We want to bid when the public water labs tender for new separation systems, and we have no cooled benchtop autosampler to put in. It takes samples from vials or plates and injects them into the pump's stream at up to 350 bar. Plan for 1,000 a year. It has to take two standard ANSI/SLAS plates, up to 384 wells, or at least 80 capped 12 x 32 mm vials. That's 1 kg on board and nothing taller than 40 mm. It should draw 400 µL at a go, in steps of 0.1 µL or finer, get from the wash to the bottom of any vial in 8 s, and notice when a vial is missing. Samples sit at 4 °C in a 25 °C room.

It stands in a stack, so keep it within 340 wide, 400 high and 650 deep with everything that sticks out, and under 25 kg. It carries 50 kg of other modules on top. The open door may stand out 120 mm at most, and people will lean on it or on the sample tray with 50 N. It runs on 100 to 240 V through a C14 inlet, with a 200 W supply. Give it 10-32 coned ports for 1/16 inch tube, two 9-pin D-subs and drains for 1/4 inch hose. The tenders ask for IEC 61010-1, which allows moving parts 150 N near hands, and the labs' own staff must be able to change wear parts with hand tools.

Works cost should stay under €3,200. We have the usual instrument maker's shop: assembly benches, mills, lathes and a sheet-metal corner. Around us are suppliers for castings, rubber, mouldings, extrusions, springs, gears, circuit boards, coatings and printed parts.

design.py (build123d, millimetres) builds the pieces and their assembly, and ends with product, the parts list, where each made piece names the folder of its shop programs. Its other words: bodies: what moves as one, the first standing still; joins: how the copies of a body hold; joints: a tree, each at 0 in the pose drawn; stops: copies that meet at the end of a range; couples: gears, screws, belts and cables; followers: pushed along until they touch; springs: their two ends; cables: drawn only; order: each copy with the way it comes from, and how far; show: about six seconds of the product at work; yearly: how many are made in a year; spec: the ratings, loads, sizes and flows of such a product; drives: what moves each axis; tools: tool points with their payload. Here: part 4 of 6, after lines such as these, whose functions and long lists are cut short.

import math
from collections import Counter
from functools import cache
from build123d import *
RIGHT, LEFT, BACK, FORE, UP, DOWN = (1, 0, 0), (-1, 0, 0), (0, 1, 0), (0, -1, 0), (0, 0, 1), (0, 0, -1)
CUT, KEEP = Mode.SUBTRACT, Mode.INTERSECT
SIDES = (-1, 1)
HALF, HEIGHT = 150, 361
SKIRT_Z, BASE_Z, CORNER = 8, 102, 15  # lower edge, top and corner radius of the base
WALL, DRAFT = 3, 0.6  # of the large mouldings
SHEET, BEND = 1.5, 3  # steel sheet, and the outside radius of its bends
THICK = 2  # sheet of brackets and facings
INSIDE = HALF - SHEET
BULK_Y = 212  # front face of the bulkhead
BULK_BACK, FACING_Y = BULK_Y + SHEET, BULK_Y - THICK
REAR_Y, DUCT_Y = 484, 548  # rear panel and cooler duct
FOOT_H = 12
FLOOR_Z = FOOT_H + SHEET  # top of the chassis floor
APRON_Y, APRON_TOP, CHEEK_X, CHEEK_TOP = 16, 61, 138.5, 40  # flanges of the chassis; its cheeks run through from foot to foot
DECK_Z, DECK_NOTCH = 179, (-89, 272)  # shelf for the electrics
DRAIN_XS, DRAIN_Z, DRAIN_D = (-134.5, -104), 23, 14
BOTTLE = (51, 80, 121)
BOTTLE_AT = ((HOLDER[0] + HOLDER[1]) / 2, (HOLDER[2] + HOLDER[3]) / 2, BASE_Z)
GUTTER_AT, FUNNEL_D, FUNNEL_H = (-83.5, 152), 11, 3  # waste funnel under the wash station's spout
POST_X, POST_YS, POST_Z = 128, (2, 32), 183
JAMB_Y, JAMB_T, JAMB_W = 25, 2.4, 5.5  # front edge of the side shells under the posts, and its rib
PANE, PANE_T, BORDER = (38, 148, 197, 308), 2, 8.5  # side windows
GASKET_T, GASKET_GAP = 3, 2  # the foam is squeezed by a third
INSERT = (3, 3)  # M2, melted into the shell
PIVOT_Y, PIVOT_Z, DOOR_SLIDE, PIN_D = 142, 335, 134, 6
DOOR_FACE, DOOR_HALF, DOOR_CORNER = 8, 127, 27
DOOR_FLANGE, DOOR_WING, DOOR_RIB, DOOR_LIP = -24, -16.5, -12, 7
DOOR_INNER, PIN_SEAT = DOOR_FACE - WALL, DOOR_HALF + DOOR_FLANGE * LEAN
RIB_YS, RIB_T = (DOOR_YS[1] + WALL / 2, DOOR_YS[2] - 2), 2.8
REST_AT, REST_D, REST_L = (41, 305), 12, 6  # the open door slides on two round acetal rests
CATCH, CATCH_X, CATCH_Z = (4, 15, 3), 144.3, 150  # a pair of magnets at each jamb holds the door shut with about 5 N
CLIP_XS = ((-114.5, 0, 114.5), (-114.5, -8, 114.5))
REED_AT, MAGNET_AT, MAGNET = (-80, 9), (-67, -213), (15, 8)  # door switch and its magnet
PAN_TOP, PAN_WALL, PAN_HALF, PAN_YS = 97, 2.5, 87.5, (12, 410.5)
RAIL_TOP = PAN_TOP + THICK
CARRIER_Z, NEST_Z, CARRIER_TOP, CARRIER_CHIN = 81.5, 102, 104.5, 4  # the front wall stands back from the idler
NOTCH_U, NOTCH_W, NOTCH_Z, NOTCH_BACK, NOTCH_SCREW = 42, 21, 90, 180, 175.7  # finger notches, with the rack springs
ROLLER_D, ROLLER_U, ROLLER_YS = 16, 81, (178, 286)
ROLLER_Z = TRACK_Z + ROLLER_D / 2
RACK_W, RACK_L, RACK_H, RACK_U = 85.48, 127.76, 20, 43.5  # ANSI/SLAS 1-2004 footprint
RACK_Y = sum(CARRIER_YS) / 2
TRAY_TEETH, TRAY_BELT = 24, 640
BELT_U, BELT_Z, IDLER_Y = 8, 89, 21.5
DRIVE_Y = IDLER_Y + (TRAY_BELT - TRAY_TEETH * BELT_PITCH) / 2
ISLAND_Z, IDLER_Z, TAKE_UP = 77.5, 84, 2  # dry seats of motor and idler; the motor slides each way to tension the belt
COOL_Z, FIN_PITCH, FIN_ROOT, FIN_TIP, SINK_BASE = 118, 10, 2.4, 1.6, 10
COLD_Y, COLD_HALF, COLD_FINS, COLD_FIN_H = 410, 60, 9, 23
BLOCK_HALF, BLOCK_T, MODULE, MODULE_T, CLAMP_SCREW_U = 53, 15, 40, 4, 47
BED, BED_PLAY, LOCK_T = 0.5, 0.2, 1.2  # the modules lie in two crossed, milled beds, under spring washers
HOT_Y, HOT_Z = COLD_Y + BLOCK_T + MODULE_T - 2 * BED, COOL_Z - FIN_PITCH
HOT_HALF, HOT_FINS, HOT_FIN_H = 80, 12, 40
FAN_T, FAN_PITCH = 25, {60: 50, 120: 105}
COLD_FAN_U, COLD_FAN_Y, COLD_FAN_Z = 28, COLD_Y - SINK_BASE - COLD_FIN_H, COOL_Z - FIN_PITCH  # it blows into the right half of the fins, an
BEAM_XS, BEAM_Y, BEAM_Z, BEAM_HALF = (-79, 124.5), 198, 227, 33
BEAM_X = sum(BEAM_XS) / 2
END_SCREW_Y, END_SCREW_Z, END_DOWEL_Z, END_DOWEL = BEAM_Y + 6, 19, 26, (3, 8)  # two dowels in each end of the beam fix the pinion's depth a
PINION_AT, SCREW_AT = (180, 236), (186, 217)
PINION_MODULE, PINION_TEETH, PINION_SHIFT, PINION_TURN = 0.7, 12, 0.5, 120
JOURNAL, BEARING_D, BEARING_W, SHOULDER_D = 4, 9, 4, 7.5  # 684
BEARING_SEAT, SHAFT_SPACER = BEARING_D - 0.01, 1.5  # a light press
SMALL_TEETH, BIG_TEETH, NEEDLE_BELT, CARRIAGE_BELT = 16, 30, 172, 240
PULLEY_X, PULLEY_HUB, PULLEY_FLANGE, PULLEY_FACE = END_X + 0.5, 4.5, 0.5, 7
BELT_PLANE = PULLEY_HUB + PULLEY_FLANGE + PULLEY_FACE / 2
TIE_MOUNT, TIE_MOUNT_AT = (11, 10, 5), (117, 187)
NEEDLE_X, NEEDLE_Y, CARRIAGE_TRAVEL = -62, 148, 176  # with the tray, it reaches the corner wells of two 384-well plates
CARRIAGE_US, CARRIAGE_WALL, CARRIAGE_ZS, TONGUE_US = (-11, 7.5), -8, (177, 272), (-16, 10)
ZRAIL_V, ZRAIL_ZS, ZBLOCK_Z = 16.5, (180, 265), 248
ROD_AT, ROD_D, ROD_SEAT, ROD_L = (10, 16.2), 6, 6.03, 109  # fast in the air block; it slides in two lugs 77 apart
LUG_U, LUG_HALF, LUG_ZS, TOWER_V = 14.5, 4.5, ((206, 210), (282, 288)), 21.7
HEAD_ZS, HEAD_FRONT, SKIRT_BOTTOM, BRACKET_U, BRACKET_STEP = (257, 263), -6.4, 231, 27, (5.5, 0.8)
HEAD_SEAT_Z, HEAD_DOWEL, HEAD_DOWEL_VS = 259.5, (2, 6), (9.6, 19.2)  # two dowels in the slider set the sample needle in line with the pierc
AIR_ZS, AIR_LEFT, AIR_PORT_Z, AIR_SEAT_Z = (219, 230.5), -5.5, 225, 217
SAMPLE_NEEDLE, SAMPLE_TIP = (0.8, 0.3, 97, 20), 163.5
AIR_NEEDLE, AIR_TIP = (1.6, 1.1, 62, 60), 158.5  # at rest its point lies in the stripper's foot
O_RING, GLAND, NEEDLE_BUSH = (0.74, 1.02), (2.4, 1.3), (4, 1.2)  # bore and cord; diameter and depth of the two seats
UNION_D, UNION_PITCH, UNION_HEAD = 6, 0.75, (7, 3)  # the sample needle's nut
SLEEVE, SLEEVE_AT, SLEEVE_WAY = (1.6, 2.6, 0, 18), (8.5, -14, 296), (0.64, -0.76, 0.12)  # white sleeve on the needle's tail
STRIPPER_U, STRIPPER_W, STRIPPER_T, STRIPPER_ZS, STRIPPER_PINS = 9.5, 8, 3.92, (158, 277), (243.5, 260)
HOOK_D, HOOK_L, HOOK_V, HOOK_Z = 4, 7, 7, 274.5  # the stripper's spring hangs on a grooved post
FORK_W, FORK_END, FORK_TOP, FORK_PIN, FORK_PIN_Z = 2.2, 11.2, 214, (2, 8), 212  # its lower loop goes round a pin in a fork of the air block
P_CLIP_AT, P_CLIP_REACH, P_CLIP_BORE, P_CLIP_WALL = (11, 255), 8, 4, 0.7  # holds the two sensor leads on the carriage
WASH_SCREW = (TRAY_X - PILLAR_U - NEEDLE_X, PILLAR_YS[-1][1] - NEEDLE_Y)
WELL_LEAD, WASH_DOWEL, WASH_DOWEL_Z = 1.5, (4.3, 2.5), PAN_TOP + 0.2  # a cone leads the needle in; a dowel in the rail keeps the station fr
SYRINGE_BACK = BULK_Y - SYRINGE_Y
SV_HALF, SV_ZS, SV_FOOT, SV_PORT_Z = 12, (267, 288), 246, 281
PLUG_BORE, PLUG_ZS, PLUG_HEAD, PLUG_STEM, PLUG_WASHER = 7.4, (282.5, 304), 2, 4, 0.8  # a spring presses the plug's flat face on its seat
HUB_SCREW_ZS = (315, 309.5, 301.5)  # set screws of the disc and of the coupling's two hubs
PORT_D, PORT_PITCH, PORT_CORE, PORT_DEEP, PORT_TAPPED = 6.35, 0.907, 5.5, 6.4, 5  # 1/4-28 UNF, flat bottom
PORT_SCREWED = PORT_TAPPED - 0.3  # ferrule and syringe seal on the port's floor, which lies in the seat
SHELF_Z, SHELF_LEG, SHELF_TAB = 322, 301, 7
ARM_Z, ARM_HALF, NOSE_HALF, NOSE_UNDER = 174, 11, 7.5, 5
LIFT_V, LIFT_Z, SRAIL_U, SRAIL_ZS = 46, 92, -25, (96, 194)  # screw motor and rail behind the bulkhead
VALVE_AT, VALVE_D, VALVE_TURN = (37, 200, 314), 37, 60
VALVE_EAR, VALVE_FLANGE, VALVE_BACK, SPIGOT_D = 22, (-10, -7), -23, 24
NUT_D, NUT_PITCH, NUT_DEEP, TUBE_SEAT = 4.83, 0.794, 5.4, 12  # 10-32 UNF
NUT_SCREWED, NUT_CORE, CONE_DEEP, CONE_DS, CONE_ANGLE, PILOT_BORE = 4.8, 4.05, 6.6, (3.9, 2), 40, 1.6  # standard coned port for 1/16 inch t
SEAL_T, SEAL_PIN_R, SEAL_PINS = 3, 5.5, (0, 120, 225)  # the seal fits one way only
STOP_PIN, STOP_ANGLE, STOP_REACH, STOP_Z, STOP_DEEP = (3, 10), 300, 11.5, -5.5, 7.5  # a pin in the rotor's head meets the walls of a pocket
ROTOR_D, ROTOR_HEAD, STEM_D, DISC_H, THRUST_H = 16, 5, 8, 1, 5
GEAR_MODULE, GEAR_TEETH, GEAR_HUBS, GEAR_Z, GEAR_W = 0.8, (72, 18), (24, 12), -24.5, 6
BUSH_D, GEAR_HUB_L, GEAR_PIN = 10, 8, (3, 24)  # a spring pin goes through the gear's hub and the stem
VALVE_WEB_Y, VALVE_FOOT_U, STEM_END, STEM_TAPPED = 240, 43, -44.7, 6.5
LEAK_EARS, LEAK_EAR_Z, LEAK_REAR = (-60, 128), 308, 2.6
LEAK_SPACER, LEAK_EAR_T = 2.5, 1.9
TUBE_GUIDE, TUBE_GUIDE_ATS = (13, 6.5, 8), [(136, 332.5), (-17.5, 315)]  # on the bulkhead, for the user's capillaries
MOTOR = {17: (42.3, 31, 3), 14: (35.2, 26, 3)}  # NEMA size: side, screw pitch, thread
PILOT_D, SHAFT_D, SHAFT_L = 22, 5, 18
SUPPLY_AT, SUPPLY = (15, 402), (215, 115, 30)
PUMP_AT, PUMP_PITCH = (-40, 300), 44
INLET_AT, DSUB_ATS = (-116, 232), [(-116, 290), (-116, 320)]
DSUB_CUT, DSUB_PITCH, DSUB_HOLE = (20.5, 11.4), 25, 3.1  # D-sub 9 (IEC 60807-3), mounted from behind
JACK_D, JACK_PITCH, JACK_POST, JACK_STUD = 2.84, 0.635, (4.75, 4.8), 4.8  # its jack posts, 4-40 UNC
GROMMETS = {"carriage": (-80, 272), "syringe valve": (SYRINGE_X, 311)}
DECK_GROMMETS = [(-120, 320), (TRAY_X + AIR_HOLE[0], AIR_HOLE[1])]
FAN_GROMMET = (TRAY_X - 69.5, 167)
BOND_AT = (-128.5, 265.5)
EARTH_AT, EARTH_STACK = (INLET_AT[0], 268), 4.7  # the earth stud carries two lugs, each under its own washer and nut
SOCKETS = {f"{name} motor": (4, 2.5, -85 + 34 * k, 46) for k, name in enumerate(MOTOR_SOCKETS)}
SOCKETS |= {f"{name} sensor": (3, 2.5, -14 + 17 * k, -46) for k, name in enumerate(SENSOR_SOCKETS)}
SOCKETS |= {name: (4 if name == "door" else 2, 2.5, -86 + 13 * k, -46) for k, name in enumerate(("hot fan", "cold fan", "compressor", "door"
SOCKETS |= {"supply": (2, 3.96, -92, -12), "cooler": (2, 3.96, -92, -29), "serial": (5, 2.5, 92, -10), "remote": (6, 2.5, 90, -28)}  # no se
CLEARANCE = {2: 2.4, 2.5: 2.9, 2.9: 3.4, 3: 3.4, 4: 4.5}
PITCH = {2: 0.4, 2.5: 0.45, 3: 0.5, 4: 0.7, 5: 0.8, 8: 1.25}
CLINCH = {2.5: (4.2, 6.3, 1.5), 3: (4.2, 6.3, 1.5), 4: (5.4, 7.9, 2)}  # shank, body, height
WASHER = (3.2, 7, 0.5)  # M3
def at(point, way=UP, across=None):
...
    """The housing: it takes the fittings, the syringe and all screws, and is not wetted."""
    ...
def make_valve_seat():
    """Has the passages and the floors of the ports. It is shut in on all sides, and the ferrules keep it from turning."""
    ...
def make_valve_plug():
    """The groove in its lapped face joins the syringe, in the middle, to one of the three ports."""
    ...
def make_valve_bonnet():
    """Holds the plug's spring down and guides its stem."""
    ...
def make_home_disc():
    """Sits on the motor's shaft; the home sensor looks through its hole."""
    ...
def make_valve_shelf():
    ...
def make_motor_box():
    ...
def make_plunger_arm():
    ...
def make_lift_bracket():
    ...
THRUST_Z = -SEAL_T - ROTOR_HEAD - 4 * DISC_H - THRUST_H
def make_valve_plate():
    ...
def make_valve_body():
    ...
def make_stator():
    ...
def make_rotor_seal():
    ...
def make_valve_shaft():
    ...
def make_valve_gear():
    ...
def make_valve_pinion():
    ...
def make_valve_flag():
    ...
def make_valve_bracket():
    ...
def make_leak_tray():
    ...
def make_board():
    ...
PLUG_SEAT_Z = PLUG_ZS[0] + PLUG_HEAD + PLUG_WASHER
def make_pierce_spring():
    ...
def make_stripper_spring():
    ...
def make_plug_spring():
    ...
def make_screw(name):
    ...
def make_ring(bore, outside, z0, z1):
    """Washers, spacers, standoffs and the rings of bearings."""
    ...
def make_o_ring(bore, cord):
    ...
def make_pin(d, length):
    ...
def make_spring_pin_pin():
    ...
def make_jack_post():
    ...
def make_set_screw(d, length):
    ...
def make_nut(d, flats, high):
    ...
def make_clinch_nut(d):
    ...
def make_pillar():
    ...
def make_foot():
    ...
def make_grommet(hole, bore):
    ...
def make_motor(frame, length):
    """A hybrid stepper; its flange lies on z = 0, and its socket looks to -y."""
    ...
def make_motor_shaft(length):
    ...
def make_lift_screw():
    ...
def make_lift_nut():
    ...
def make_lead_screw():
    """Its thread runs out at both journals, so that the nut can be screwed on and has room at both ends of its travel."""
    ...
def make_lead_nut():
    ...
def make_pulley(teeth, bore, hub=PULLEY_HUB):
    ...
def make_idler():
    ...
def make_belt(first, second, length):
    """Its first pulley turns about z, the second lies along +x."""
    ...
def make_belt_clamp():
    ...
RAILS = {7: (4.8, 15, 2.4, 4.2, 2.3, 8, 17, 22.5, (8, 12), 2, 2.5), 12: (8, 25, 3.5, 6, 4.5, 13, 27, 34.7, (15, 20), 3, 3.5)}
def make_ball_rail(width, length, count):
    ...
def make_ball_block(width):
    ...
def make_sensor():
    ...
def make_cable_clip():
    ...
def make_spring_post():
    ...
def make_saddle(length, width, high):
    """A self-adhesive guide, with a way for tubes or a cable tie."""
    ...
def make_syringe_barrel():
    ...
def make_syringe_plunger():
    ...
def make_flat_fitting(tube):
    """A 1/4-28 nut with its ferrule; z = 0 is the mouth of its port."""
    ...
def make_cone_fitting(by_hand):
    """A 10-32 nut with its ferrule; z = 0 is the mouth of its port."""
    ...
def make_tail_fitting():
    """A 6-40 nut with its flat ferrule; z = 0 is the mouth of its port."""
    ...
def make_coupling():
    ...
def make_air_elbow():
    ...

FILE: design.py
@cache
def make_disc_spring():
    with BuildPart() as disc:  # as it sits, pressed to 1 from 1.25: 940 N
        turned([(8, 0), (8, 0.9), (4.1, DISC_H), (4.1, DISC_H - 0.9)])
    return disc.part


def make_thrust_race():
    with BuildPart() as race:
        turned([(4, 3.5), (7.9, 3.5), (7.9, THRUST_H), (4, THRUST_H)])
        turned(rect(4.6, 7.4, 1.53, 3.5))
    return race.part


@cache
def make_bush():
    with BuildPart() as bush:
        turned([(STEM_D / 2 + 0.01, -1), (7.5, -1), (7.5, 0), (BUSH_D / 2, 0), (BUSH_D / 2, 4.5), (STEM_D / 2 + 0.01, 4.5)])
    return bush.part


def make_bottle():
    wide, long, high = BOTTLE
    body = high - 32
    with BuildPart() as bottle:
        for inset, mode in ((0, Mode.ADD), (1, CUT)):
            with BuildPart(mode=mode) as skin:
                prism("z", inset, body + 6 - inset, rect(inset - wide / 2, wide / 2 - inset, inset - long / 2, long / 2 - inset, 11 - inset))
                fillet(skin.faces().sort_by(Axis.Z)[-1].edges(), 10.5 - inset)
                fillet(skin.faces().sort_by(Axis.Z)[0].edges(), 4 - inset)
                bosses([(0, 0, body - 6)], UP, 38 - 6 * inset, high - body + 4.5 + inset)
        turned(rect(18, 21.5, high - 21.5, high - 19.5))
    return bottle.part


def make_bottle_cap():
    high = BOTTLE[2]
    with BuildPart() as cap:
        prism("z", high - 17, high - 1.5, [polar(22.4 - 0.2 * (k % 2), 5 * k) for k in range(72)])
        turned([(2, high - 1.5), (22, high - 1.5), (21, high), (2, high)])
        holes([(0, 0, high - 17)], UP, 38, 15.5)
    return cap.part


def make_fan_frame(side):
    with BuildPart() as frame:
        prism("z", 0, FAN_T, rect(-side / 2, side / 2, -side / 2, side / 2, 5))
        holes([(0, 0, 0)], UP, side - 4, FAN_T)
        for angle in (0, 90):
            with Locations(Location((0, 0, 1.5), (0, 0, angle))):
                Box(side - 2, 3, 3)
        bosses([(0, 0, 0)], UP, side * 0.4, 3)
        bosses([(0, 0, 3)], UP, 8, 16)
        holes([(*p, 0) for p in square(0, 0, FAN_PITCH[side])], UP, 4.4, FAN_T)
    return frame.part


def make_fan_rotor(side):
    with BuildPart() as rotor:
        bosses([(0, 0, 3.1)], UP, side * 0.4, FAN_T - 5)
        with PolarLocations(side * 0.31, 7):
            with Locations(Location((0, 0, 13), (50, 0, 0))):
                Box(side * 0.28, 19, 1.2)
        holes([(0, 0, 3.1)], UP, 8.06, 16)
    return rotor.part


@cache
def make_brick(length, width, high, r=1):
    """Sealed units with a plain case: thermoelectric module, cut-out, reed switch."""
    with BuildPart() as case:
        prism("z", 0, high, rect(-length / 2, length / 2, -width / 2, width / 2, r))
    return case.part


def make_lug(hole, barrel):
    """A ring lug, whose barrel holds a lead or a thermistor."""
    with BuildPart() as lug:
        prism("z", 0, 1, rect(-hole, 10, -hole * 0.85, hole * 0.85, hole * 0.8))
        bosses([(6, 0, barrel / 2)], RIGHT, barrel, 8)
        holes([(0, 0, 0)], UP, hole, 1)
    return lug.part


def make_supply():
    length, width, high = SUPPLY
    with BuildPart() as supply:
        block(17 - length / 2, length / 2, -width / 2, width / 2, 0, high)
        block(-length / 2, 0, -width / 2, width / 2, 0, 6)
        block(2 - length / 2, 15 - length / 2, -45, 45, 6, 18)  # screw terminals
        slots("z", high - 1, high, [(12 * k + 8, 24 * j) for k in range(-7, 8) for j in (-1.5, -0.5, 0.5, 1.5)], 4, 18)
        holes([(a * 75, b * 25, 0) for a in SIDES for b in SIDES], UP, 4, 4)
    return supply.part


def make_compressor():
    with BuildPart() as pump:
        prism("z", 0, 3, rect(-27, 27, -8, 8, 4))
        block(-15, 15, -22, 0, 3, 33)
        bosses([(0, 0, 17)], BACK, 27.5, 38)
        bosses([(s * 7, -22, 25) for s in SIDES], FORE, 3, 7)
        holes([(s * PUMP_PITCH / 2, 0, 0) for s in SIDES], UP, CLEARANCE[3], 3)
    return pump.part


def make_inlet():
    with BuildPart() as inlet:
        prism("z", 0, 3, both([(15.5, -25.7, 2), (15.5, -10), (25, -3, 3), (25, 3, 3), (15.5, 10), (15.5, 25.7, 2)]))
        prism("z", -24, 0, rect(-13.5, 13.5, -23.5, 23.5, 2))
        prism("z", -13, 3, [(-12, -22), (12, -22), (12, -11), (7, -6), (-7, -6), (-12, -11)], mode=CUT)  # IEC 60320 C14
        for x, y in ((-7, -15.5), (0, -11.5), (7, -15.5)):
            block(x - 1, x + 1, y - 2, y + 2, -13, 0)
            block(x - 0.4, x + 0.4, y - 2.4, y + 2.4, -32, -24)
        block(-12, 12, -4, 4, 3, 3.8)  # fuse drawer
        prism("y", 8, 20, [(-9, 3), (9, 3), (9, 7), (0, 4.5), (-9, 4)])  # rocker, on
        holes([(s * 20, 0, 0) for s in SIDES], UP, CLEARANCE[3], 3)
    return inlet.part


@cache
def make_dsub():
    with BuildPart() as socket:
        prism("z", -3, 0, rect(-15.4, 15.4, -6.2, 6.2, 1))
        prism("z", -9, 6, [(-7.2, -4.1, 2), (7.2, -4.1, 2), (8.5, 4.1, 2), (-8.5, 4.1, 2)])
        holes([(2.77 * (k - 2), 1.42, 6) for k in range(5)] + [(2.77 * (k - 1.5), -1.42, 6) for k in range(4)], DOWN, 1.1, 5)
        holes([(s * DSUB_PITCH / 2, 0, 0) for s in SIDES], DOWN, JACK_D, 3)
    return socket.part


@cache
def make_socket(poles, pitch):
    """A keyed wire-to-board header with its plug."""
    half = (poles - 1) * pitch / 2 + 2.45
    with BuildPart() as socket:
        block(-half, half, -2.9, 2.9, 0, 7)
        block(0.8 - half, half - 0.8, -2.1, 2.1, 7, 9.8)
        block(-1, 1, -3.6, -2.1, 3, 9.8)  # key and latch
    return socket.part


# ---- Where the smaller units sit
BELTS = {  # datum at the first pulley, teeth of both pulleys, length
    "tray": (TRAY * at((BELT_U, DRIVE_Y, BELT_Z), UP, FORE), TRAY_TEETH, TRAY_TEETH, TRAY_BELT),
    "needle": (at((PULLEY_X + BELT_PLANE, *PINION_AT), RIGHT), BIG_TEETH, SMALL_TEETH, NEEDLE_BELT),
    "carriage": (at((PULLEY_X + BELT_PLANE, *SCREW_AT), RIGHT), SMALL_TEETH, SMALL_TEETH, CARRIAGE_BELT),
}


def pulley_place(belt, k, below=BELT_PLANE):
    """The first or second pulley of a belt, with a groove on one of the belt's teeth."""
    datum, *sizes = BELTS[belt]
    return datum * Pos(k * belt_centres(*sizes), 0, -below) * Rot(0, 0, pulley_turns(*sizes)[k])


def set_screw_place(hub, z, flat, length):
    return hub * at((flat + length, 0, z), RIGHT)


def screws(name):
    return [place * make_screw(name) for entries in SCREWS.values() for screw, place in entries if screw == name]


def clinch_nuts(name):
    return [place * make_clinch_nut(size(name)[0]) for entries in NUTS.values() for nut, place in entries if nut == name]


FLANGE_BELOW = PULLEY_X + BELT_PLANE - BEAM_XS[1]
MOTORS = {
    "tray": TRAY * Pos(BELT_U, DRIVE_Y, ISLAND_Z - PAN_WALL) * Rot(0, 0, 180),
    "needle": at((BEAM_XS[1], *NEEDLE_MOTOR_AT), RIGHT, FORE),
    "carriage": at((BEAM_XS[1], *CARRIAGE_MOTOR_AT), RIGHT, UP),
    "valve": at((VALVE_MOTOR_AT[0], VALVE_WEB_Y + SHEET, VALVE_MOTOR_AT[1]), FORE, DOWN),
}
VALVE_PINION = at((VALVE_MOTOR_AT[0], VALVE_WEB_Y + SHEET - SHAFT_L, VALVE_MOTOR_AT[1]), BACK)
ROTORS = [pulley_place("tray", 0, BELT_Z - ISLAND_Z + PAN_WALL), pulley_place("needle", 1, FLANGE_BELOW), pulley_place("carriage", 1, FLANGE_BELOW), VALVE_PINION * at((0, 0, SHAFT_L), DOWN)]
LIFT_MOTOR, PLUG_MOTOR = SYRINGE * Pos(0, LIFT_V, LIFT_Z) * Rot(0, 0, 180), SYRINGE * at((0, 0, SHELF_Z + THICK), DOWN, BACK)
PINION, LEAD_SCREW = at((BEAM_XS[0], *PINION_AT), RIGHT) * Rot(0, 0, PINION_TURN), pulley_place("carriage", 0, PULLEY_X + BELT_PLANE - BEAM_XS[0])
BIG_PULLEY = pulley_place("needle", 0) * Rot(0, 0, -360 / BIG_TEETH)
VALVE_GEAR = VALVE * at((0, 0, GEAR_Z), DOWN)
BEARINGS = [at((x, *centre), way) for centre in (PINION_AT, SCREW_AT) for x, way in zip(BEAM_XS, (LEFT, RIGHT))]
ROLLERS = [TRAY * at((s * ROLLER_U, y, ROLLER_Z), (s, 0, 0)) for s in SIDES for y in ROLLER_YS]
IDLER = TRAY * Pos(BELT_U, IDLER_Y, IDLER_Z)
COLD_FAN, HOT_FAN = TRAY * at((COLD_FAN_U, COLD_FAN_Y, COLD_FAN_Z), FORE), TRAY * at((0, REAR_Y, HOT_Z), BACK)
THERMISTOR = COLD_FAN * Pos(FAN_PITCH[60] / 2, FAN_PITCH[60] / 2, FAN_T)  # in the air that comes back from the racks
MODULES = [TRAY * at((s * (MODULE / 2 + 1), COLD_Y + BLOCK_T - BED, COOL_Z), BACK) for s in SIDES]
CUT_OUT = TRAY * at((-HOT_HALF, HOT_Y + SINK_BASE / 2, HOT_Z), LEFT, UP)
REED = at((*REED_AT, BASE_Z - WALL), DOWN)
BOND = at((BOND_AT[0], BULK_BACK, BOND_AT[1]), BACK, UP)
EARTHS = [at((EARTH_AT[0], REAR_Y - SHEET - k * EARTH_STACK, EARTH_AT[1]), FORE, toward) for k, toward in enumerate((LEFT, RIGHT))]
INLET, DSUBS = at((INLET_AT[0], REAR_Y, INLET_AT[1]), BACK), [at((x, REAR_Y - SHEET, z), BACK, LEFT) for x, z in DSUB_ATS]
SV_PORTS = [SYRINGE * at((u * SV_HALF, v * SV_HALF, SV_PORT_Z), (u, v, 0)) for u, v, _ in (FORE, LEFT, RIGHT)]  # wash, waste, buffer
AIR_ELBOW = UNIT * at((AIR_LEFT, 0, AIR_PORT_Z), LEFT, UP)
SPRING_FOOT, CABLE_CLIP = UNIT * Pos(STRIPPER_U, HOOK_V, FORK_TOP), UNIT * at((CARRIAGE_US[0], *P_CLIP_AT), LEFT)

STOP = VALVE * at((*polar(STOP_REACH - STOP_PIN[1], STOP_ANGLE), STOP_Z), (*polar(1, STOP_ANGLE), 0), UP)
TAIL_PORT, TAIL_SLEEVE = UNIT * Pos(0, 0, HEAD_ZS[1] + UNION_HEAD[1]), UNIT * at(SLEEVE_AT, SLEEVE_WAY, UP)
ROD_FOOT = UNIT * Pos(*ROD_AT, LUG_ZS[1][1] + 0.5 - ROD_L)
HUB_SCREWS = [SYRINGE * at((-flat - 4, 0, z), LEFT) for flat, z in zip((2, 2, 1.6), HUB_SCREW_ZS)]
CATCHES = [DOOR * Pos(s * CATCH_X, CATCH_Z - PIVOT_Z, DOOR_WING) for s in SIDES] + [at((s * CATCH_X, JAMB_Y + JAMB_T, CATCH_Z), BACK) for s in SIDES]
SOCKET_KINDS = {kind: [name for name, socket in SOCKETS.items() if socket[:2] == kind] for kind in ((4, 2.5), (3, 2.5), (2, 2.5), (5, 2.5), (6, 2.5), (2, 3.96))}

if __name__ == "__main__":
    assembly = Compound(children=[
        Pos() * make_chassis(),  # Chassis-1
        Pos() * make_bulkhead(),  # Bulkhead-1
        Pos() * make_deck(),  # Deck-1
        Pos() * make_rear_panel(),  # Rear panel-1
        Pos() * make_cover(),  # Cover-1
        *[Pos(x, 0, 0) * make_side_panel() for x in (-HALF - INSIDE, 0)],  # Side panel
        TRAY * make_duct(),  # Duct-1
        Pos() * make_roof(),  # Roof-1
        Pos() * make_name_plate(),  # Name plate-1
        Pos() * make_left_trim(),  # Left trim-1
        Pos() * make_right_trim(),  # Right trim-1
        *[place * Pos(0, 0, -WASHER[2]) * make_ring(*WASHER[:2], 0, WASHER[2]) for name in (*TRIM_GROUPS, "valve flag") for _, place in SCREWS[name]],  # Washer
        Pos() * make_base_front(),  # Base front-1
        Pos() * make_left_base_side(),  # Left base side-1
        Pos() * make_right_base_side(),  # Right base side-1
        Pos() * make_left_shell(),  # Left shell-1
        Pos() * make_right_shell(),  # Right shell-1
        *[at((s * (PANE_X + PANE_T / 2), 0, 0), RIGHT) * make_pane() for s in SIDES],  # Pane
        *[at((s * (HALF - WALL - GASKET_GAP / 2), 0, 0), RIGHT) * make_pane_gasket() for s in SIDES],  # Pane gasket
        *[place * Pos(0, 0, -PANE_T) * make_ring(2, INSERT[0], -INSERT[1], 0) for side in ("left", "right") for _, place in SCREWS[f"{side} pane"]],  # Insert
        *[at((x, APRON_Y, DRAIN_Z), FORE) * make_drain_outlet() for x in DRAIN_XS],  # Drain outlet
        *[at((x, APRON_Y + SHEET, DRAIN_Z), BACK, UP) * make_nut(8, 13, 4) for x in DRAIN_XS],  # Drain nut
        Pos(*GUTTER_AT, BASE_Z) * make_waste_funnel(),  # Waste funnel-1
        at((*GUTTER_AT, BASE_Z - WALL), DOWN, BACK) * make_nut(8, 13, 4),  # Drain nut-3
        *[Pos(*p, FOOT_H) * make_foot() for p in FEET],  # Foot
        *[TRAY * Pos(*p, FLOOR_Z) * make_pillar() for p in PILLARS],  # Pillar
        Pos(*BOTTLE_AT) * make_bottle(),  # Bottle-1
        Pos(*BOTTLE_AT) * make_bottle_cap(),  # Bottle cap-1
        DOOR * make_door(),  # Door-1
        DOOR * make_door_glass(),  # Door glass-1
        DOOR * make_handle(),  # Handle-1
        *[DOOR * Pos(x, RIB_YS[k], DOOR_RIB) * Rot(0, 0, 180 * k) * make_clip() for k in (0, 1) for x in CLIP_XS[k]],  # Clip
        *[DOOR * at((s * PIN_SEAT, 0, 0), (s, 0, 0)) * make_door_pin() for s in SIDES],  # Door pin
        *[at((s * POST_X, *REST_AT), (-s, 0, 0)) * make_door_rest() for s in SIDES],  # Door rest
        *[place * make_brick(*CATCH, 0) for place in CATCHES],  # Catch magnet
        DOOR * Pos(*MAGNET_AT, DOOR_FACE) * make_ring(0, MAGNET[0], 0, MAGNET[1]),  # Magnet-1
        REED * make_brick(23, 8, 6),  # Reed switch-1
        TRAY * make_tub(),  # Tub-1
        TRAY * make_hood(),  # Hood-1
        TRAY * make_pan(),  # Pan-1
        TRAY * make_left_rail(),  # Left rail-1
        TRAY * make_right_rail(),  # Right rail-1
        *[TRAY * Pos(*p, RAIL_TOP) * make_ring(3.2, 6, 0, SPACER_H) for p in RAIL_SPACERS],  # Rail spacer
        TRAY * make_carrier(),  # Carrier-1
        *[TRAY * Pos(s * NOTCH_U, 0, 0) * make_rack_spring() for s in SIDES],  # Rack spring
        *[TRAY * Pos(s * RACK_U, RACK_Y, NEST_Z) * make_rack() for s in SIDES],  # Rack
        *[place * make_roller_pin() for place in ROLLERS],  # Roller pin
        *[place * make_ring(5, 8.5, 0, 5) for place in ROLLERS],  # Roller inner ring
        *[place * make_ring(8.56, ROLLER_D, 0, 5) for place in ROLLERS],  # Roller outer ring
        BELTS["tray"][0] * make_belt(*BELTS["tray"][1:]),  # Tray belt-1
        TRAY * make_belt_clamp(),  # Belt clamp-1
        pulley_place("tray", 0) * make_pulley(TRAY_TEETH, SHAFT_D),  # Tray pulley-1
        pulley_place("tray", 1, BELT_Z - IDLER_Z) * make_idler(),  # Idler-1
        IDLER * make_ring(4.1, 7, 0, 10),  # Idler sleeve-1
        IDLER * at((0, 0, -PAN_WALL), DOWN, BACK) * make_nut(4, 7, 3.2),  # Idler nut-1
        COLD_SINK * make_cold_sink(),  # Cold sink-1
        HOT_SINK * make_hot_sink(),  # Hot sink-1
        TRAY * Pos(0, COLD_Y, COOL_Z) * make_cold_block(),  # Cold block-1
        TRAY * make_cooler_plate(),  # Cooler plate-1
        *[place * make_brick(MODULE, MODULE, MODULE_T) for place in MODULES],  # Peltier module
        *[place * make_ring(4.1, 7, -LOCK_T, 0) for _, place in SCREWS["cooler clamp"]],  # Clamp washer
        CUT_OUT * make_brick(20, 8, 5),  # Cut-out-1
        THERMISTOR * make_lug(4.2, 3),  # Thermistor-1
        COLD_FAN * make_fan_frame(60),  # Cold fan-1
        COLD_FAN * make_fan_rotor(60),  # Cold fan rotor-1
        HOT_FAN * make_fan_frame(120),  # Hot fan-1
        HOT_FAN * make_fan_rotor(120),  # Hot fan rotor-1
        Pos() * make_backing(),  # Backing-1
        at((TIE_MOUNT_AT[0], FACING_Y, TIE_MOUNT_AT[1]), FORE) * make_saddle(*TIE_MOUNT),  # Tie mount-1
        Pos() * make_beam(),  # Beam-1
        *[Pos(BEAM_X, 0, BEAM_Z) * Rot(0, turn, 0) * Pos(0, 0, BEAM_HALF) * make_guide_bar() for turn in (0, 180)],  # Guide bar
        *[at(p, RIGHT) * Pos(0, 0, -END_DOWEL[1] / 2) * make_pin(*END_DOWEL) for x in BEAM_XS for p in END_DOWELS[x]],  # End dowel
        Pos() * make_left_end(),  # Left end-1
        Pos() * make_right_end(),  # Right end-1
        Pos() * make_drive_housing(),  # Drive housing-1
        *[place * make_ring(JOURNAL, 5.6, 0, BEARING_W) for place in BEARINGS],  # Bearing inner ring
        *[place * make_ring(5.66, BEARING_D, 0, BEARING_W) for place in BEARINGS],  # Bearing outer ring
        *[place * Pos(0, 0, BEARING_W) * make_ring(JOURNAL + 0.1, 5.6, 0, SHAFT_SPACER) for place in BEARINGS[1::2]],  # Shaft spacer
        BEARINGS[2] * Pos(0, 0, -SHAFT_SPACER) * make_ring(JOURNAL + 0.1, 5.6, 0, SHAFT_SPACER),  # Shaft spacer-3
        BEARINGS[3] * Pos(0, 0, -SHAFT_SPACER) * make_ring(JOURNAL + 0.1, 5.6, 0, SHAFT_SPACER),  # Shaft spacer-4
        PINION * make_pinion_shaft(),  # Pinion shaft-1
        LEAD_SCREW * make_lead_screw(),  # Lead screw-1
        at((NEEDLE_X + CARRIAGE_US[0], *SCREW_AT), RIGHT) * make_lead_nut(),  # Lead nut-1
        BIG_PULLEY * make_pulley(BIG_TEETH, JOURNAL),  # Pinion pulley-1
        pulley_place("carriage", 0) * make_pulley(SMALL_TEETH, JOURNAL),  # Screw pulley-1
        *[pulley_place(belt, 1) * make_pulley(SMALL_TEETH, SHAFT_D) for belt in ("needle", "carriage")],  # Motor pulley
        BELTS["needle"][0] * make_belt(*BELTS["needle"][1:]),  # Needle belt-1
        BELTS["carriage"][0] * make_belt(*BELTS["carriage"][1:]),  # Carriage belt-1
        *[place * make_motor(17, 40) for place in MOTORS.values()],  # Motor
        *[place * make_motor_shaft(40) for place in ROTORS],  # Motor shaft
        *[set_screw_place(pulley_place(belt, k), PULLEY_HUB / 2, 2, 4) * make_set_screw(3, 4) for belt, k in (("tray", 0), ("needle", 1), ("carriage", 1))],  # Set screw
        set_screw_place(VALVE_PINION, GEAR_W + 5.5, 2, 4) * make_set_screw(3, 4),  # Set screw-4
        set_screw_place(BIG_PULLEY, PULLEY_HUB / 2, 1.6, 4) * make_set_screw(3, 4),  # Set screw-5
        set_screw_place(pulley_place("carriage", 0), PULLEY_HUB / 2, 1.6, 4) * make_set_screw(3, 4),  # Set screw-6
        HUB_SCREWS[0] * make_set_screw(3, 4),  # Set screw-7
        HUB_SCREWS[1] * make_set_screw(3, 4),  # Set screw-8
        HUB_SCREWS[2] * make_set_screw(3, 4),  # Set screw-9
        UNIT * make_carriage(),  # Carriage-1
        UNIT * at((CARRIAGE_WALL, ZRAIL_V, sum(ZRAIL_ZS) / 2), RIGHT, UP) * make_ball_rail(7, ZRAIL_ZS[1] - ZRAIL_ZS[0], 6),  # Needle rail-1
        UNIT * at((CARRIAGE_WALL, ZRAIL_V, ZBLOCK_Z), RIGHT, UP) * make_ball_block(7),  # Needle runner-1
        UNIT * make_slider(),  # Slider-1
        UNIT * make_rod_guide(),  # Rod guide-1
        ROD_FOOT * make_pin(ROD_D, ROD_L),  # Guide rod-1
        *[UNIT * Pos(p) * Pos(0, 0, -HEAD_DOWEL[1] / 2) * make_pin(*HEAD_DOWEL) for p in HEAD_DOWELS],  # Head dowel
        UNIT * make_needle_head(),  # Needle head-1
        UNIT * Pos(0, 0, HEAD_ZS[1]) * make_needle_nut(),  # Needle nut-1
        TAIL_PORT * make_tail_fitting(),  # Tail fitting-1
        TAIL_SLEEVE * make_ring(*SLEEVE),  # Tail sleeve-1
        UNIT * Pos(0, 0, SAMPLE_TIP) * make_sample_needle(),  # Sample needle-1
        UNIT * make_air_block(),  # Air block-1
        UNIT * at((LUG_U, HOOK_V, FORK_PIN_Z), LEFT) * make_pin(*FORK_PIN),  # Fork pin-1
        UNIT * Pos(0, 0, AIR_ZS[1] - NEEDLE_BUSH[1] - GLAND[1] / 2) * make_o_ring(*O_RING),  # Air seal-1
        UNIT * Pos(0, 0, AIR_ZS[1]) * make_needle_bush(),  # Needle bush-1
        UNIT * Pos(0, 0, AIR_ZS[0]) * make_air_nut(),  # Air nut-1
        UNIT * Pos(0, 0, AIR_TIP) * make_air_needle(),  # Air needle-1
        AIR_ELBOW * make_air_elbow(),  # Air elbow-1
        UNIT * Pos(*ROD_AT, AIR_SEAT_Z) * make_pierce_spring(),  # Pierce spring-1
        UNIT * make_stripper(),  # Stripper-1
        SPRING_FOOT * make_stripper_spring(),  # Stripper spring-1
        UNIT * at((STRIPPER_U, STRIPPER_T / 2, HOOK_Z), BACK) * make_spring_post(),  # Spring post-1
        CABLE_CLIP * make_cable_clip(),  # Cable clip-1
        UNIT * make_wash_station(),  # Wash station-1
        UNIT * Pos(*WASH_DOWEL, WASH_DOWEL_Z) * make_pin(3, 12),  # Wash dowel-1
        UNIT * Pos(*WASH_SCREW, RAIL_TOP) * make_ring(3.2, 6, 0, SPACER_H),  # Rail spacer-3
        *[place * make_sensor() for place in SENSORS.values()],  # Sensor
        SYRINGE * make_syringe_valve(),  # Syringe valve-1
        SYRINGE * make_valve_seat(),  # Valve seat-1
        SYRINGE * make_valve_plug(),  # Valve plug-1
        SYRINGE * Pos(0, 0, PLUG_SEAT_Z) * make_ring(PLUG_STEM + 0.1, 7, -PLUG_WASHER, 0),  # Plug washer-1
        SYRINGE * Pos(0, 0, PLUG_SEAT_Z) * make_plug_spring(),  # Plug spring-1
        SYRINGE * make_valve_bonnet(),  # Valve bonnet-1
        SYRINGE * make_coupling(),  # Coupling-1
        SYRINGE * make_home_disc(),  # Home disc-1
        SYRINGE * make_valve_shelf(),  # Valve shelf-1
        SYRINGE * make_motor_box(),  # Motor box-1
        PLUG_MOTOR * make_motor(14, 28),  # Small motor-1
        PLUG_MOTOR * Rot(0, 0, -90) * make_motor_shaft(28),  # Small motor shaft-1
        SV_PORTS[0] * make_flat_fitting(3.2),  # Wash fitting-1
        SV_PORTS[1] * make_flat_fitting(1.6),  # Waste fitting-1
        SV_PORTS[2] * make_flat_fitting(1.6),  # Buffer fitting-1
        SYRINGE * make_syringe_barrel(),  # Syringe barrel-1
        SYRINGE * make_syringe_plunger(),  # Syringe plunger-1
        SYRINGE * make_plunger_arm(),  # Plunger arm-1
        SYRINGE * at((SRAIL_U, SYRINGE_BACK + SHEET, sum(SRAIL_ZS) / 2), BACK, UP) * make_ball_rail(12, SRAIL_ZS[1] - SRAIL_ZS[0], 4),  # Syringe rail-1
        SYRINGE * at((SRAIL_U, SYRINGE_BACK + SHEET, ARM_Z), BACK, UP) * make_ball_block(12),  # Syringe runner-1
        SYRINGE * make_lift_bracket(),  # Lift bracket-1

        LIFT_MOTOR * make_motor(17, 40),  # Lift motor-1
        LIFT_MOTOR * make_lift_screw(),  # Lift screw-1
        SYRINGE * at((0, LIFT_V, ARM_Z - ARM_HALF), UP, BACK) * make_lift_nut(),  # Lift nut-1
        VALVE * make_valve_plate(),  # Valve plate-1
        VALVE * make_valve_body(),  # Valve body-1
        VALVE * make_stator(),  # Stator-1
        VALVE * make_rotor_seal(),  # Rotor seal-1
        VALVE * make_valve_shaft(),  # Valve shaft-1
        STOP * make_pin(*STOP_PIN),  # Stop pin-1
        *[VALVE * Pos(*polar(SEAL_PIN_R, a), -7) * make_pin(2, 6) for a in SEAL_PINS],  # Seal pin
        *[VALVE * Pos(*p, -5) * make_pin(3, 8) for p in STATOR_DOWELS],  # Stator dowel
        *[VALVE * at((0, 0, THRUST_Z + THRUST_H + DISC_H * (k + k % 2)), DOWN if k % 2 else UP) * make_disc_spring() for k in range(4)],  # Disc spring
        VALVE * Pos(0, 0, THRUST_Z) * make_ring(8.2, ROTOR_D, 0, 1.5),  # Thrust ring-1
        VALVE * Pos(0, 0, THRUST_Z) * make_thrust_race(),  # Thrust race-1
        VALVE * Pos(0, 0, VALVE_BACK) * make_bush(),  # Bush-1
        at((VALVE_AT[0], VALVE_WEB_Y, VALVE_AT[2]), BACK) * make_bush(),  # Bush-2
        VALVE_GEAR * make_valve_gear(),  # Valve gear-1
        VALVE_GEAR * at((GEAR_PIN[1] / 2, 0, GEAR_W + GEAR_HUB_L / 2), RIGHT, UP) * make_spring_pin_pin(),  # Gear pin-1
        VALVE_PINION * make_valve_pinion(),  # Valve pinion-1
        VALVE * Pos(0, 0, STEM_END) * Rot(0, 0, -VALVE_TURN / 2) * make_valve_flag(),  # Valve flag-1
        Pos() * make_valve_bracket(),  # Valve bracket-1
        *[VALVE * port(n) * make_cone_fitting(True) for n in (3, 4)],  # Hand nut
        *[VALVE * port(n) * make_cone_fitting(False) for n in (1, 2, 5, 6)],  # Steel nut
        *[at((x, BULK_Y, z), FORE) * make_saddle(*TUBE_GUIDE) for x, z in TUBE_GUIDE_ATS],  # Tube guide
        Pos() * make_leak_tray(),  # Leak tray-1
        *[at((x, BULK_Y, LEAK_EAR_Z), FORE) * make_ring(3.2, 6, 0, LEAK_SPACER) for x in LEAK_EARS],  # Leak spacer
        Pos(*SUPPLY_AT, DECK_Z + SHEET) * make_supply(),  # Power supply-1
        Pos(*PUMP_AT, DECK_Z + 6) * make_compressor(),  # Compressor-1
        INLET * make_inlet(),  # Mains inlet-1
        *[place * make_dsub() for place in DSUBS],  # Signal socket
        *[at(p, BACK) * make_jack_post() for p in JACK_POSTS],  # Jack post
        *[place * make_lug(4.2, 3.5) for place in EARTHS],  # Earth lug
        *[place * Pos(0, 0, 1) * make_ring(4.3, 9, 0, 0.5) for place in EARTHS],  # Earth washer
        *[place * Pos(0, 0, 1.5) * make_nut(4, 7, 3.2) for place in EARTHS],  # Earth nut
        BOND * make_lug(3.2, 3.5),  # Bonding lug-1
        BOND * Pos(0, 0, 1) * make_nut(3, 5.5, 2.4),  # Bonding nut-1
        SENSORS["syringe"] * Pos(0, 0, SENSOR_EAR) * make_nut(2.5, 5, 2),  # Sensor nut-1
        BOARD_PLACE * make_board(),  # Board-1
        *[socket_place(name) * make_socket(4, 2.5) for name in SOCKET_KINDS[4, 2.5]],  # Motor plug
        *[socket_place(name) * make_socket(3, 2.5) for name in SOCKET_KINDS[3, 2.5]],  # Sensor plug
        *[socket_place(name) * make_socket(2, 2.5) for name in SOCKET_KINDS[2, 2.5]],  # Small plug
        *[socket_place(name) * make_socket(5, 2.5) for name in SOCKET_KINDS[5, 2.5]],  # Serial plug
        *[socket_place(name) * make_socket(6, 2.5) for name in SOCKET_KINDS[6, 2.5]],  # Remote plug
        *[socket_place(name) * make_socket(2, 3.96) for name in SOCKET_KINDS[2, 3.96]],  # Power plug
        *[at((x, BULK_Y, z), BACK) * make_grommet(12, 8) for x, z in GROMMETS.values()],  # Grommet
        at((FAN_GROMMET[0], REAR_Y, FAN_GROMMET[1]), FORE) * make_grommet(12, 8),  # Grommet-3
        *[Pos(*p, DECK_Z) * make_grommet(20, 15) for p in DECK_GROMMETS],  # Deck grommet
        *[at(p, FORE) * make_ring(3, CLINCH[3][0], 0, 15) for p in NAME_STANDOFFS],  # Plate standoff
        *[at(p, UP) * make_ring(3, CLINCH[3][0], 0, 6) for p in PUMP_STANDOFFS],  # Pump standoff
        *[at(p, FORE) * make_ring(3, CLINCH[3][0], 0, 10) for p in BOARD_STANDOFFS],  # Board standoff
        *[at(p, outward) * make_ring(3, CLINCH[3][0], 0, 10) for p, outward in COVER_STANDOFFS],  # Cover standoff
        *[nut for nut in clinch_nuts("Clinch nut M2.5")],  # Clinch nut M2.5
        *[nut for nut in clinch_nuts("Clinch nut M3")],  # Clinch nut M3
        *[nut for nut in clinch_nuts("Clinch nut M4")],  # Clinch nut M4
        *[nut for nut in clinch_nuts("Hard clinch nut M3")],  # Hard clinch nut M3
        *[nut for nut in clinch_nuts("Hard clinch nut M4")],  # Hard clinch nut M4
        *[screw for screw in screws("Button screw M3x6")],  # Button screw M3x6
        *[screw for screw in screws("Button screw M3x8")],  # Button screw M3x8
        *[screw for screw in screws("Button screw M3x20")],  # Button screw M3x20
        *[screw for screw in screws("Button screw M4x16")],  # Button screw M4x16
        *[screw for screw in screws("Cap screw M2x4")],  # Cap screw M2x4
        *[screw for screw in screws("Cap screw M2x5")],  # Cap screw M2x5
        *[screw for screw in screws("Cap screw M2x6")],  # Cap screw M2x6
        *[screw for screw in screws("Cap screw M2.5x4")],  # Cap screw M2.5x4
        *[screw for screw in screws("Cap screw M2.5x5")],  # Cap screw M2.5x5
        *[screw for screw in screws("Cap screw M2.5x6")],  # Cap screw M2.5x6
        *[screw for screw in screws("Cap screw M2.5x8")],  # Cap screw M2.5x8
        *[screw for screw in screws("Cap screw M2.5x10")],  # Cap screw M2.5x10
        *[screw for screw in screws("Cap screw M2.5x12")],  # Cap screw M2.5x12
        *[screw for screw in screws("Cap screw M3x8")],  # Cap screw M3x8
        *[screw for screw in screws("Cap screw M3x12")],  # Cap screw M3x12
        *[screw for screw in screws("Cap screw M3x25")],  # Cap screw M3x25
        *[screw for screw in screws("Cap screw M4x16")],  # Cap screw M4x16
        *[screw for screw in screws("Cap screw M4x35")],  # Cap screw M4x35
        *[screw for screw in screws("Cap screw M4x55")],  # Cap screw M4x55
        *[screw for screw in screws("Pan screw M2x5")],  # Pan screw M2x5
        *[screw for screw in screws("Pan screw M2.5x6")],  # Pan screw M2.5x6
        *[screw for screw in screws("Pan screw M2.5x16")],  # Pan screw M2.5x16
        *[screw for screw in screws("Pan screw M3x5")],  # Pan screw M3x5
        *[screw for screw in screws("Pan screw M3x6")],  # Pan screw M3x6
        *[screw for screw in screws("Pan screw M3x8")],  # Pan screw M3x8
        *[screw for screw in screws("Pan screw M3x10")],  # Pan screw M3x10
        *[screw for screw in screws("Pan screw M3x16")],  # Pan screw M3x16
        *[screw for screw in screws("Pan screw M3x25")],  # Pan screw M3x25
        *[screw for screw in screws("Pan screw M4x5")],  # Pan screw M4x5
        *[screw for screw in screws("Pan screw M4x8")],  # Pan screw M4x8
        *[screw for screw in screws("Pan screw M4x10")],  # Pan screw M4x10
        *[screw for screw in screws("Pan screw M4x12")],  # Pan screw M4x12
        *[screw for screw in screws("Pan screw M4x30")],  # Pan screw M4x30
        *[screw for screw in screws("Shoulder screw M3x3")],  # Shoulder screw M3x3
        *[screw for screw in screws("Tapping screw 2.9x6.5")],  # Tapping screw 2.9x6.5
        *[screw for screw in screws("Tapping screw 2.9x9.5")],  # Tapping screw 2.9x9.5
    ])


# ---- The product


def numbered(registry):
    """The names of the copies in each group of fixings."""
    count = Counter()
    return {group: [(f"{name}-{count.update([name]) or count[name]}", place) for name, place in entries] for group, entries in registry.items()}


SCREW_COPIES, NUT_COPIES = numbered(SCREWS), numbered(NUTS)


def copies(name, count):
    return [f"{name}-{k + 1}" for k in range(count)]


def fixings(*groups):
    return [name for group in groups for name, _ in SCREW_COPIES[group]]


def sensor(name):
    return [f"Sensor-{list(SENSORS).index(name) + 1}", *fixings(f"{name} sensor")]


def xyz(place, x=0, y=0, z=0):
    return [round(value, 3) for value in (place * Pos(x, y, z)).position]


def way(place, direction=UP):
    return [round(b - a, 3) for a, b in zip(xyz(place), xyz(place, *direction))]


def threads(points, direction, d, depth, pitch=None, male=False):
    return [{"male": male, "d": d, "pitch": pitch or PITCH[d], "from": list(p), "to": [a + b * depth for a, b in zip(p, direction)]} for p in points]


def made(name, material, finish, **more):
    return {name: {"folder": name.lower().replace(" ", "_"), "material": material, "finish": finish, **more}}


def bought(name, description, material=None, finish=None, grams=None, **more):
    given = {"material": material, "finish": finish, "grams": grams}
    return {name: {"bought": description, **{key: value for key, value in given.items() if value}, **more}}


def motor_threads(frame):
    return threads([(*p, 0) for p in square(0, 0, MOTOR[frame][1])], DOWN, 3, 4.5)


def runner_threads(width):
    high, _, _, (along, apart), d, deep = RAILS[width][5:]
    return threads([(a * along / 2, b * apart / 2, high) for a in SIDES for b in SIDES], DOWN, d, deep)


def pulley(name, teeth, bore, grams):
    return bought(name, f"GT2 pulley with short hub, {teeth} teeth, bore {bore}", "aluminium 6061", "aluminium", grams, threads=threads([(bore / 2, 0, PULLEY_HUB / 2)], RIGHT, 3, 6.5 - bore / 2))


def belt(name, length):
    return bought(name, f"timing belt round-tooth 2 mm, 6 wide, endless, {length} long", "rubber", "black rubber", round(length * 0.0075, 1), flexible=True)


BLUE, GREY, BLACK, BEIGE = "#2b45c4", "#c4c3c0", "#17171a", "#c9b48e"
ZINC, ALUMINIUM, STAINLESS, ACETAL = "galvanised steel DX51D", "aluminium 6061-T6", "stainless steel 304", "acetal (POM)"
STEPPER, SMALL_STEPPER = "NEMA stepper motor 17, 42 x 40, D shaft 5 x 18, 0.42 N m, 1.7 A", "NEMA stepper motor 14, 35 x 28, D shaft 5 x 18, 0.12 N m, 0.8 A"
LIFT_SET, LEAD_SET = "lead screw stepper motor 17 x 40, Tr8 x 2, 90 long, 1.7 A", "lead screw 6 x 10, 4 starts, with turned ends and preloaded polymer nut"
SYRINGE_SET, IDLER_SET, THRUST_SET = "glass syringe 500 uL, 60 mm stroke, 1/4-28, PTFE tip", "timing idler GT2, 24 teeth, on stainless ball bearings, bore 4", "stainless thrust ball bearing F8-16M"
FANS = {60: "brushless fan motor with impeller, 60 x 25, 24 V 2 W, 38 m3/h", 120: "brushless fan motor with impeller, 120 x 25, 24 V 5 W, 135 m3/h"}
GUIDES = {7: "profile rail and carriage miniature 7, standard, 85 long, 0.98 kN", 12: "profile rail and carriage miniature 12, standard, 98 long, 2.84 kN"}
NUT_THREAD = threads([(0, 0, -NUT_SCREWED)], UP, NUT_D, NUT_SCREWED, NUT_PITCH, True)
PORT_THREAD = threads([(0, 0, -PORT_SCREWED)], UP, PORT_D, PORT_SCREWED, PORT_PITCH, True)

PIECES = {}
